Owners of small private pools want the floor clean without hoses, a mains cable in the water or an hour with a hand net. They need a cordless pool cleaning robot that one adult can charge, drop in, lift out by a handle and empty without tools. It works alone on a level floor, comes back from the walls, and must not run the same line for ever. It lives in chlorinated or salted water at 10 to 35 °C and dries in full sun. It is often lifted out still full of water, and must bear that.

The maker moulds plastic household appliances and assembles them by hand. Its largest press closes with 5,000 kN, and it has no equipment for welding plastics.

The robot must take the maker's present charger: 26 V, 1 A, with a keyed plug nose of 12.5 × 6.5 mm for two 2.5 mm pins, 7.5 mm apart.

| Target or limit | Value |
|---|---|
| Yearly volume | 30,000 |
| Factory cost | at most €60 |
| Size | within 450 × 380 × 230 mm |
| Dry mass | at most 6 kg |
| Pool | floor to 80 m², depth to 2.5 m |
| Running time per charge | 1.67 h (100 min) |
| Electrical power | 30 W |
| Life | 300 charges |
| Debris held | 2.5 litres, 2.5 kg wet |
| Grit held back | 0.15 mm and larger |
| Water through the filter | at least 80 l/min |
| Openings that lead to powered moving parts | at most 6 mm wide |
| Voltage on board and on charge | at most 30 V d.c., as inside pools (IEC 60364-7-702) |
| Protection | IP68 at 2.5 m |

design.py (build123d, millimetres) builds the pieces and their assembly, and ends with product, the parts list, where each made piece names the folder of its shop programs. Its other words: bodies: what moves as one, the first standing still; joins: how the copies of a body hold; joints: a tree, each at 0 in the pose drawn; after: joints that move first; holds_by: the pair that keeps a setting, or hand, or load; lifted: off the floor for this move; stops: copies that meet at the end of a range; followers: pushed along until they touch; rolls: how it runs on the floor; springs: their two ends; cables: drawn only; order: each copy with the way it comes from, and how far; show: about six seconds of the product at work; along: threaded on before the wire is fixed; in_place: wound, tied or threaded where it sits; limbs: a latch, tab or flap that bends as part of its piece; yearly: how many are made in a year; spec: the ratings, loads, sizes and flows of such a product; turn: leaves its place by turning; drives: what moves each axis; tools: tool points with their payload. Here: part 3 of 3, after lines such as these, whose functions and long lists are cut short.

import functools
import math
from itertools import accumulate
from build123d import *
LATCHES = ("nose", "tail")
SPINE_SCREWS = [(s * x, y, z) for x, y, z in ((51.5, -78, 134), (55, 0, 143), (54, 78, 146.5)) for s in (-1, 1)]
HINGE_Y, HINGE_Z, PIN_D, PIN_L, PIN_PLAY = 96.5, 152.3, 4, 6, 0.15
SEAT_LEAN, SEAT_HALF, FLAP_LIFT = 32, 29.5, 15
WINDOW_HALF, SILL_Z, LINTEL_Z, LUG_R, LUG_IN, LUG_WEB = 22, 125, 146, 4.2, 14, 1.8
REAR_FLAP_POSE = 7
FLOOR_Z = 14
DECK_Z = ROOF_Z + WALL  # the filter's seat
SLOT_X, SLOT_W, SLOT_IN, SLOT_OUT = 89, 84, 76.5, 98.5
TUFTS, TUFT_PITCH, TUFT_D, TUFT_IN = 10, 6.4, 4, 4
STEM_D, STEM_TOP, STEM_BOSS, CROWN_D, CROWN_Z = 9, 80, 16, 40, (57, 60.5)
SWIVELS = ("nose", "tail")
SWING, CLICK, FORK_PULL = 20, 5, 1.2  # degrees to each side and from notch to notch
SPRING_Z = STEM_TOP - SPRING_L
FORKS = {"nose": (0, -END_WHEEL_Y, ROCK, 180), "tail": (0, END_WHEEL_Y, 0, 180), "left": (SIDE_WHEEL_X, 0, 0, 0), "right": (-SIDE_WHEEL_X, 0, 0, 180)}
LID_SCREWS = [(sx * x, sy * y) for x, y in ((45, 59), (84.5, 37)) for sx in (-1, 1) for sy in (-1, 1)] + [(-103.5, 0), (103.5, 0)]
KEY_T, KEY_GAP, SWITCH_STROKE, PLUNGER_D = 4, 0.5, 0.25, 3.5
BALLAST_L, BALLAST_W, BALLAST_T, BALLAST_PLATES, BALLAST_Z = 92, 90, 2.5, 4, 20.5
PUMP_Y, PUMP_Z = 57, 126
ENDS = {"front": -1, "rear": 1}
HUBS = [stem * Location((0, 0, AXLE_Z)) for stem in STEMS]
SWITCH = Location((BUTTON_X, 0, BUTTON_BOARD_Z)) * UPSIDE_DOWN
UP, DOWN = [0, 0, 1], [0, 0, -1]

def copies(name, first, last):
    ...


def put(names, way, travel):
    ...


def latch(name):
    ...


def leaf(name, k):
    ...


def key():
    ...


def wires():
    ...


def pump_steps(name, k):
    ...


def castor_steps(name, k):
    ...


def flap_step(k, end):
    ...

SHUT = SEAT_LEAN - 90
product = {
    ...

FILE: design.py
    "joints": [
        *[{"name": f"{name} pump", "type": "hinge", "on": "frame", "moves": f"{name} rotor", "at": [0, end * PUMP_Y, PUMP_Z], "axis": [0, end, 0]} for name, end in ENDS.items()],
        *[{"name": f"{name} flap", "type": "hinge", "on": "frame", "moves": f"{name} flap", "at": [0, end * HINGE_Y, HINGE_Z], "axis": [end, 0, 0],
           "range": [SHUT - pose, FLAP_LIFT - pose], "holds_by": "posed"} for (name, end), pose in zip(ENDS.items(), (0, REAR_FLAP_POSE))],
        *[{"name": f"{name} swivel", "type": "turn-slide", "on": "frame", "moves": f"{name} fork", "at": [*FORKS[name][:2], DECK_Z], "axis": UP,
           "range": {"slide": [-FORK_PULL, 0], "turn": [-SWING, SWING]}, "after": {f"{name} swivel.slide": -FORK_PULL}, "holds_by": [f"Fork-{k}", "Tray-1"], "lifted": True}
          for k, name in enumerate(SWIVELS, 1)],
        *[{"name": f"{name} wheel", "type": "hinge", "on": f"{name} fork" if name in SWIVELS else "frame", "moves": f"{name} wheel", "at": list(hub.position), "axis": [1, 0, 0]}
          for name, hub in zip(FORKS, HUBS)],
        {"name": "switch", "type": "slide", "on": "frame", "moves": "plunger", "at": list(SWITCH.position), "axis": UP, "range": [0, SWITCH_STROKE]},
    ],
    "stops": [
        *[{"joint": f"{name} flap", "at": at - pose, "between": [f"Flap-{k}", "Spine-1"]} for k, name, pose in ((1, "front", 0), (2, "rear", REAR_FLAP_POSE)) for at in (SHUT, FLAP_LIFT)],
        *[{"joint": f"{name} swivel.{way}", "at": at, "between": [f"{piece}-{k}", "Tray-1"]} for k, name in enumerate(SWIVELS, 1)
          for way, at, piece in (("turn", -SWING, "Fork"), ("turn", SWING, "Fork"), ("slide", 0, "Fork"), ("slide", -FORK_PULL, "Fork washer"))],
    ],
    "springs": [{"copy": f"Fork spring-{k}", "from": ["frame", [*FORKS[name][:2], SPRING_Z + FORKS[name][2]]], "to": [f"{name} fork", [*FORKS[name][:2], STEM_TOP + FORKS[name][2]]]}
                for k, name in enumerate(SWIVELS, 1)],
    "limbs": [*map(latch, LATCHES), *[leaf(name, k) for k, name in enumerate(ENDS, 1)], key()],
    "followers": [{"joint": "switch", "between": ["Switch plunger-1", "key"], "toward": -1}],
    "rolls": {"along": [0, -1, 0], "wheels": [[f"{name} wheel", f"Wheel-{k}"] for k, name in enumerate(FORKS, 1)]},
    # Direct drive: at 3,600 rpm and 26 W a pump moves 91 litres a minute, and its jet pushes with 3.5 N
    "drives": [{"joint": f"{name} pump", "by": [f"Motor-{k}", f"Motor shaft-{k}"], "rated": 0.045, "peak": 0.17, "speed": 21600} for k, name in enumerate(ENDS, 1)],
    "tools": [{"on": "Tray-1", "at": [0, 0, 40], "payload_kg": 2.5}],  # 2.5 litres of wet debris
    # Pack rail: 21.6 V (18 to 25.2) from the battery through a slow 2 A fuse; 1.2 A running, 4.2 A for the 50 ms of a start. Three wires: plus, thermistor, minus.
    # Each motor hangs on that rail by two wires, and is switched by a MOSFET of its own with a flywheel diode; one runs at a time, and a shunt reads its current.
    # The controller stops a motor that stalls or runs dry; if it cannot, the stall current blows the fuse. The piezo sounder hangs on this rail too, and is heard through the housing's wall.
    # Logic rail: 3.3 V, 8 mA, from a regulator on the pack rail, for the controller, the accelerometer that feels the walls, and the lamps.
    # Button board: four wires on the logic rail, for ground, key and two lamps; the key starts and stops the robot.
    # Charge input: 26 V, 1 A from the two pins, by two wires, a 100 V rectifier and a MOSFET. 11 kilohms bleed the rectifier's 5 uA, so that the pins are dead in the water.
    # The same resistors tell the controller of the charger: it then runs no pump, and opens the MOSFET at 25.2 V, or when the pack is under 0 or over 45 C.
    # The leads of pack and motors are crimped into their plugs beforehand, and their other ends are soldered and sleeved
    "cables": wires(),
    "order": [
        {"group": "drive", "steps": [
            {"group": "lid", "steps": [
                *[pump_steps(name, k) for k, name in enumerate(ENDS, 1)],
                {"put": ["Housing lid-1"]},
                *[step for k, (name, end) in enumerate(ENDS.items(), 1) for step in (
                    put(f"@{name} pump", [0, end, 0], 75), put(f"Duct-{k}", [0, end, 0], 45), put(copies("Duct screw", 3 * k - 2, 3 * k), [0, end, 0], 65))]]},
            {"group": "key", "steps": [{"put": ["Button board-1"]}, put(["Switch-1", "Switch plunger-1"], DOWN, 10)]},
            {"group": "socket", "steps": [{"put": ["Charging socket-1"]}, put(copies("Charging pin", 1, 2), UP, 20), {"put": ["Potting-1"], "in_place": "poured"}]},
            {"group": "board", "steps": [{"put": ["Main board-1"]}, put(["Battery header-1", "Motor header-1", "Motor header-2", "Charge header-1", "Button header-1"], UP, 10)]},
            {"put": ["Drive housing-1"]},
            put("Socket O-ring-1", UP, 75), put("@socket", UP, 75), put(copies("Socket screw", 1, 2), UP, 75),
            put("Button-1", UP, 75), put("Button clamp-1", UP, 75), put("@key", UP, 75), put(copies("Button screw", 1, 3), UP, 75),
            *[put(name, UP, 70) for name in copies("Ballast plate", 1, BALLAST_PLATES)],
            put("Battery pad-1", UP, 60), put("Battery-1", UP, 60), put("Board carrier-1", UP, 60), put(copies("Carrier screw", 1, 4), UP, 70),
            put("@board", UP, 45), put(copies("Board screw", 1, 4), UP, 45),
            put(["Battery plug-1", "Charge plug-1", "Button plug-1"], UP, 40), put("Main seal-1", UP, 25),
            put(copies("Motor plug", 1, 2), UP, 40),  # last, as their leads tie the lid to the housing
            put("@lid", UP, 30), put(copies("Lid screw", 1, len(LID_SCREWS)), UP, 90)]},
        {"group": "top", "steps": [
            {"group": "spine", "steps": [{"put": ["Spine-1"]}, flap_step(1, -1), flap_step(2, 1)]},
            {"put": ["Shell-1"]},
            put("@spine", UP, 80), put(copies("Spine screw", 1, len(SPINE_SCREWS)), DOWN, 130),
            put("Handle-1", UP, 70), put(copies("Handle screw", 1, 4), DOWN, 110),
            put("@drive", DOWN, 130), put(copies("Drive screw", 1, 4), DOWN, 115)]},
        *[{"group": f"{name} brush", "steps": [{"put": [f"Brush strip-{k}"]}, put(copies("Tuft", (k - 1) * TUFTS + 1, k * TUFTS), DOWN, 10), put(copies("Brush gasket", 2 * k - 1, 2 * k), UP, 10)]}
          for k, name in enumerate(ENDS, 1)],
        *[castor_steps(name, k) for k, name in enumerate(FORKS, 1)],
        {"put": ["Tray-1"]},
        put(copies("Inlet valve", 1, 2), UP, 55), *[put(f"@{name} brush", DOWN, 15) for name in ENDS], *[put(f"@{name} castor", DOWN, 70) for name in FORKS],
        put(copies("Fork spring", 1, 2), UP, 15), put(copies("Fork washer", 1, 4), UP, 10), put(copies("Fork screw", 1, 4), UP, 20),
        {"group": "filter", "steps": [{"put": ["Filter mesh-1"]}, put("Filter frame-1", UP, 10)]},  # the frame is moulded round the mesh
        put("@filter", UP, 25), put("@top", UP, 75),
    ],
    "show": [
        {"move": {"nose swivel.slide": -FORK_PULL, "tail swivel.slide": -FORK_PULL}, "seconds": 0.2},
        {"move": {"nose swivel.turn": SWING, "tail swivel.turn": -SWING}, "seconds": 0.4},
        {"move": {"nose swivel.turn": 0, "tail swivel.turn": CLICK}, "seconds": 0.4},
        {"move": {"nose swivel.slide": 0, "tail swivel.slide": 0}, "seconds": 0.2},
        {"move": {"key": key()["range"][1]}, "seconds": 0.2}, {"move": {"key": 0}, "seconds": 0.2},
        {"move": {"front flap": SHUT, "rear flap": FLAP_LIFT - REAR_FLAP_POSE, "rear pump": 360, "front valve": 45, "rear valve": 45}, "seconds": 0.7},
        {"move": {"roll": 320, "rear pump": 3600}, "seconds": 2, "steady": True},
        {"move": {"front flap": FLAP_LIFT, "rear flap": SHUT - REAR_FLAP_POSE, "front pump": 360}, "seconds": 0.7},
        {"move": {"roll": 0, "front pump": 3600}, "seconds": 2, "steady": True},
        {"move": {"front flap": 0, "rear flap": 0, "front valve": 0, "rear valve": 0}, "seconds": 0.6},
    ],
    "spec": {
        "size": [400, 330, 210], "grams": 5045, "watts": 30, "run_hours": 1.67,
        "volts": 21.6, "ip": 68,
        # In at a slot, past its valve, up through the mesh, through a duct and out under the flap
        "flows": [{"of": "water", "bar": 0.03, "in": [end * SLOT_X, end * (SLOT_IN + SLOT_OUT) / 2, FLOOR_Z + 3], "out": [0, -end * (HINGE_Y + 2), SILL_Z + 12],
                   "open": {f"{name} valve": 45}, "bore": 10} for name, end in ENDS.items()],
        "loads": [{"on": "Handle-1", "newtons": 140, "way": UP, "at": [0, 172, 207.5]}],  # lifted out with 9.6 litres still in it; hanging nose down, it then pours from the front outlet
    },
}
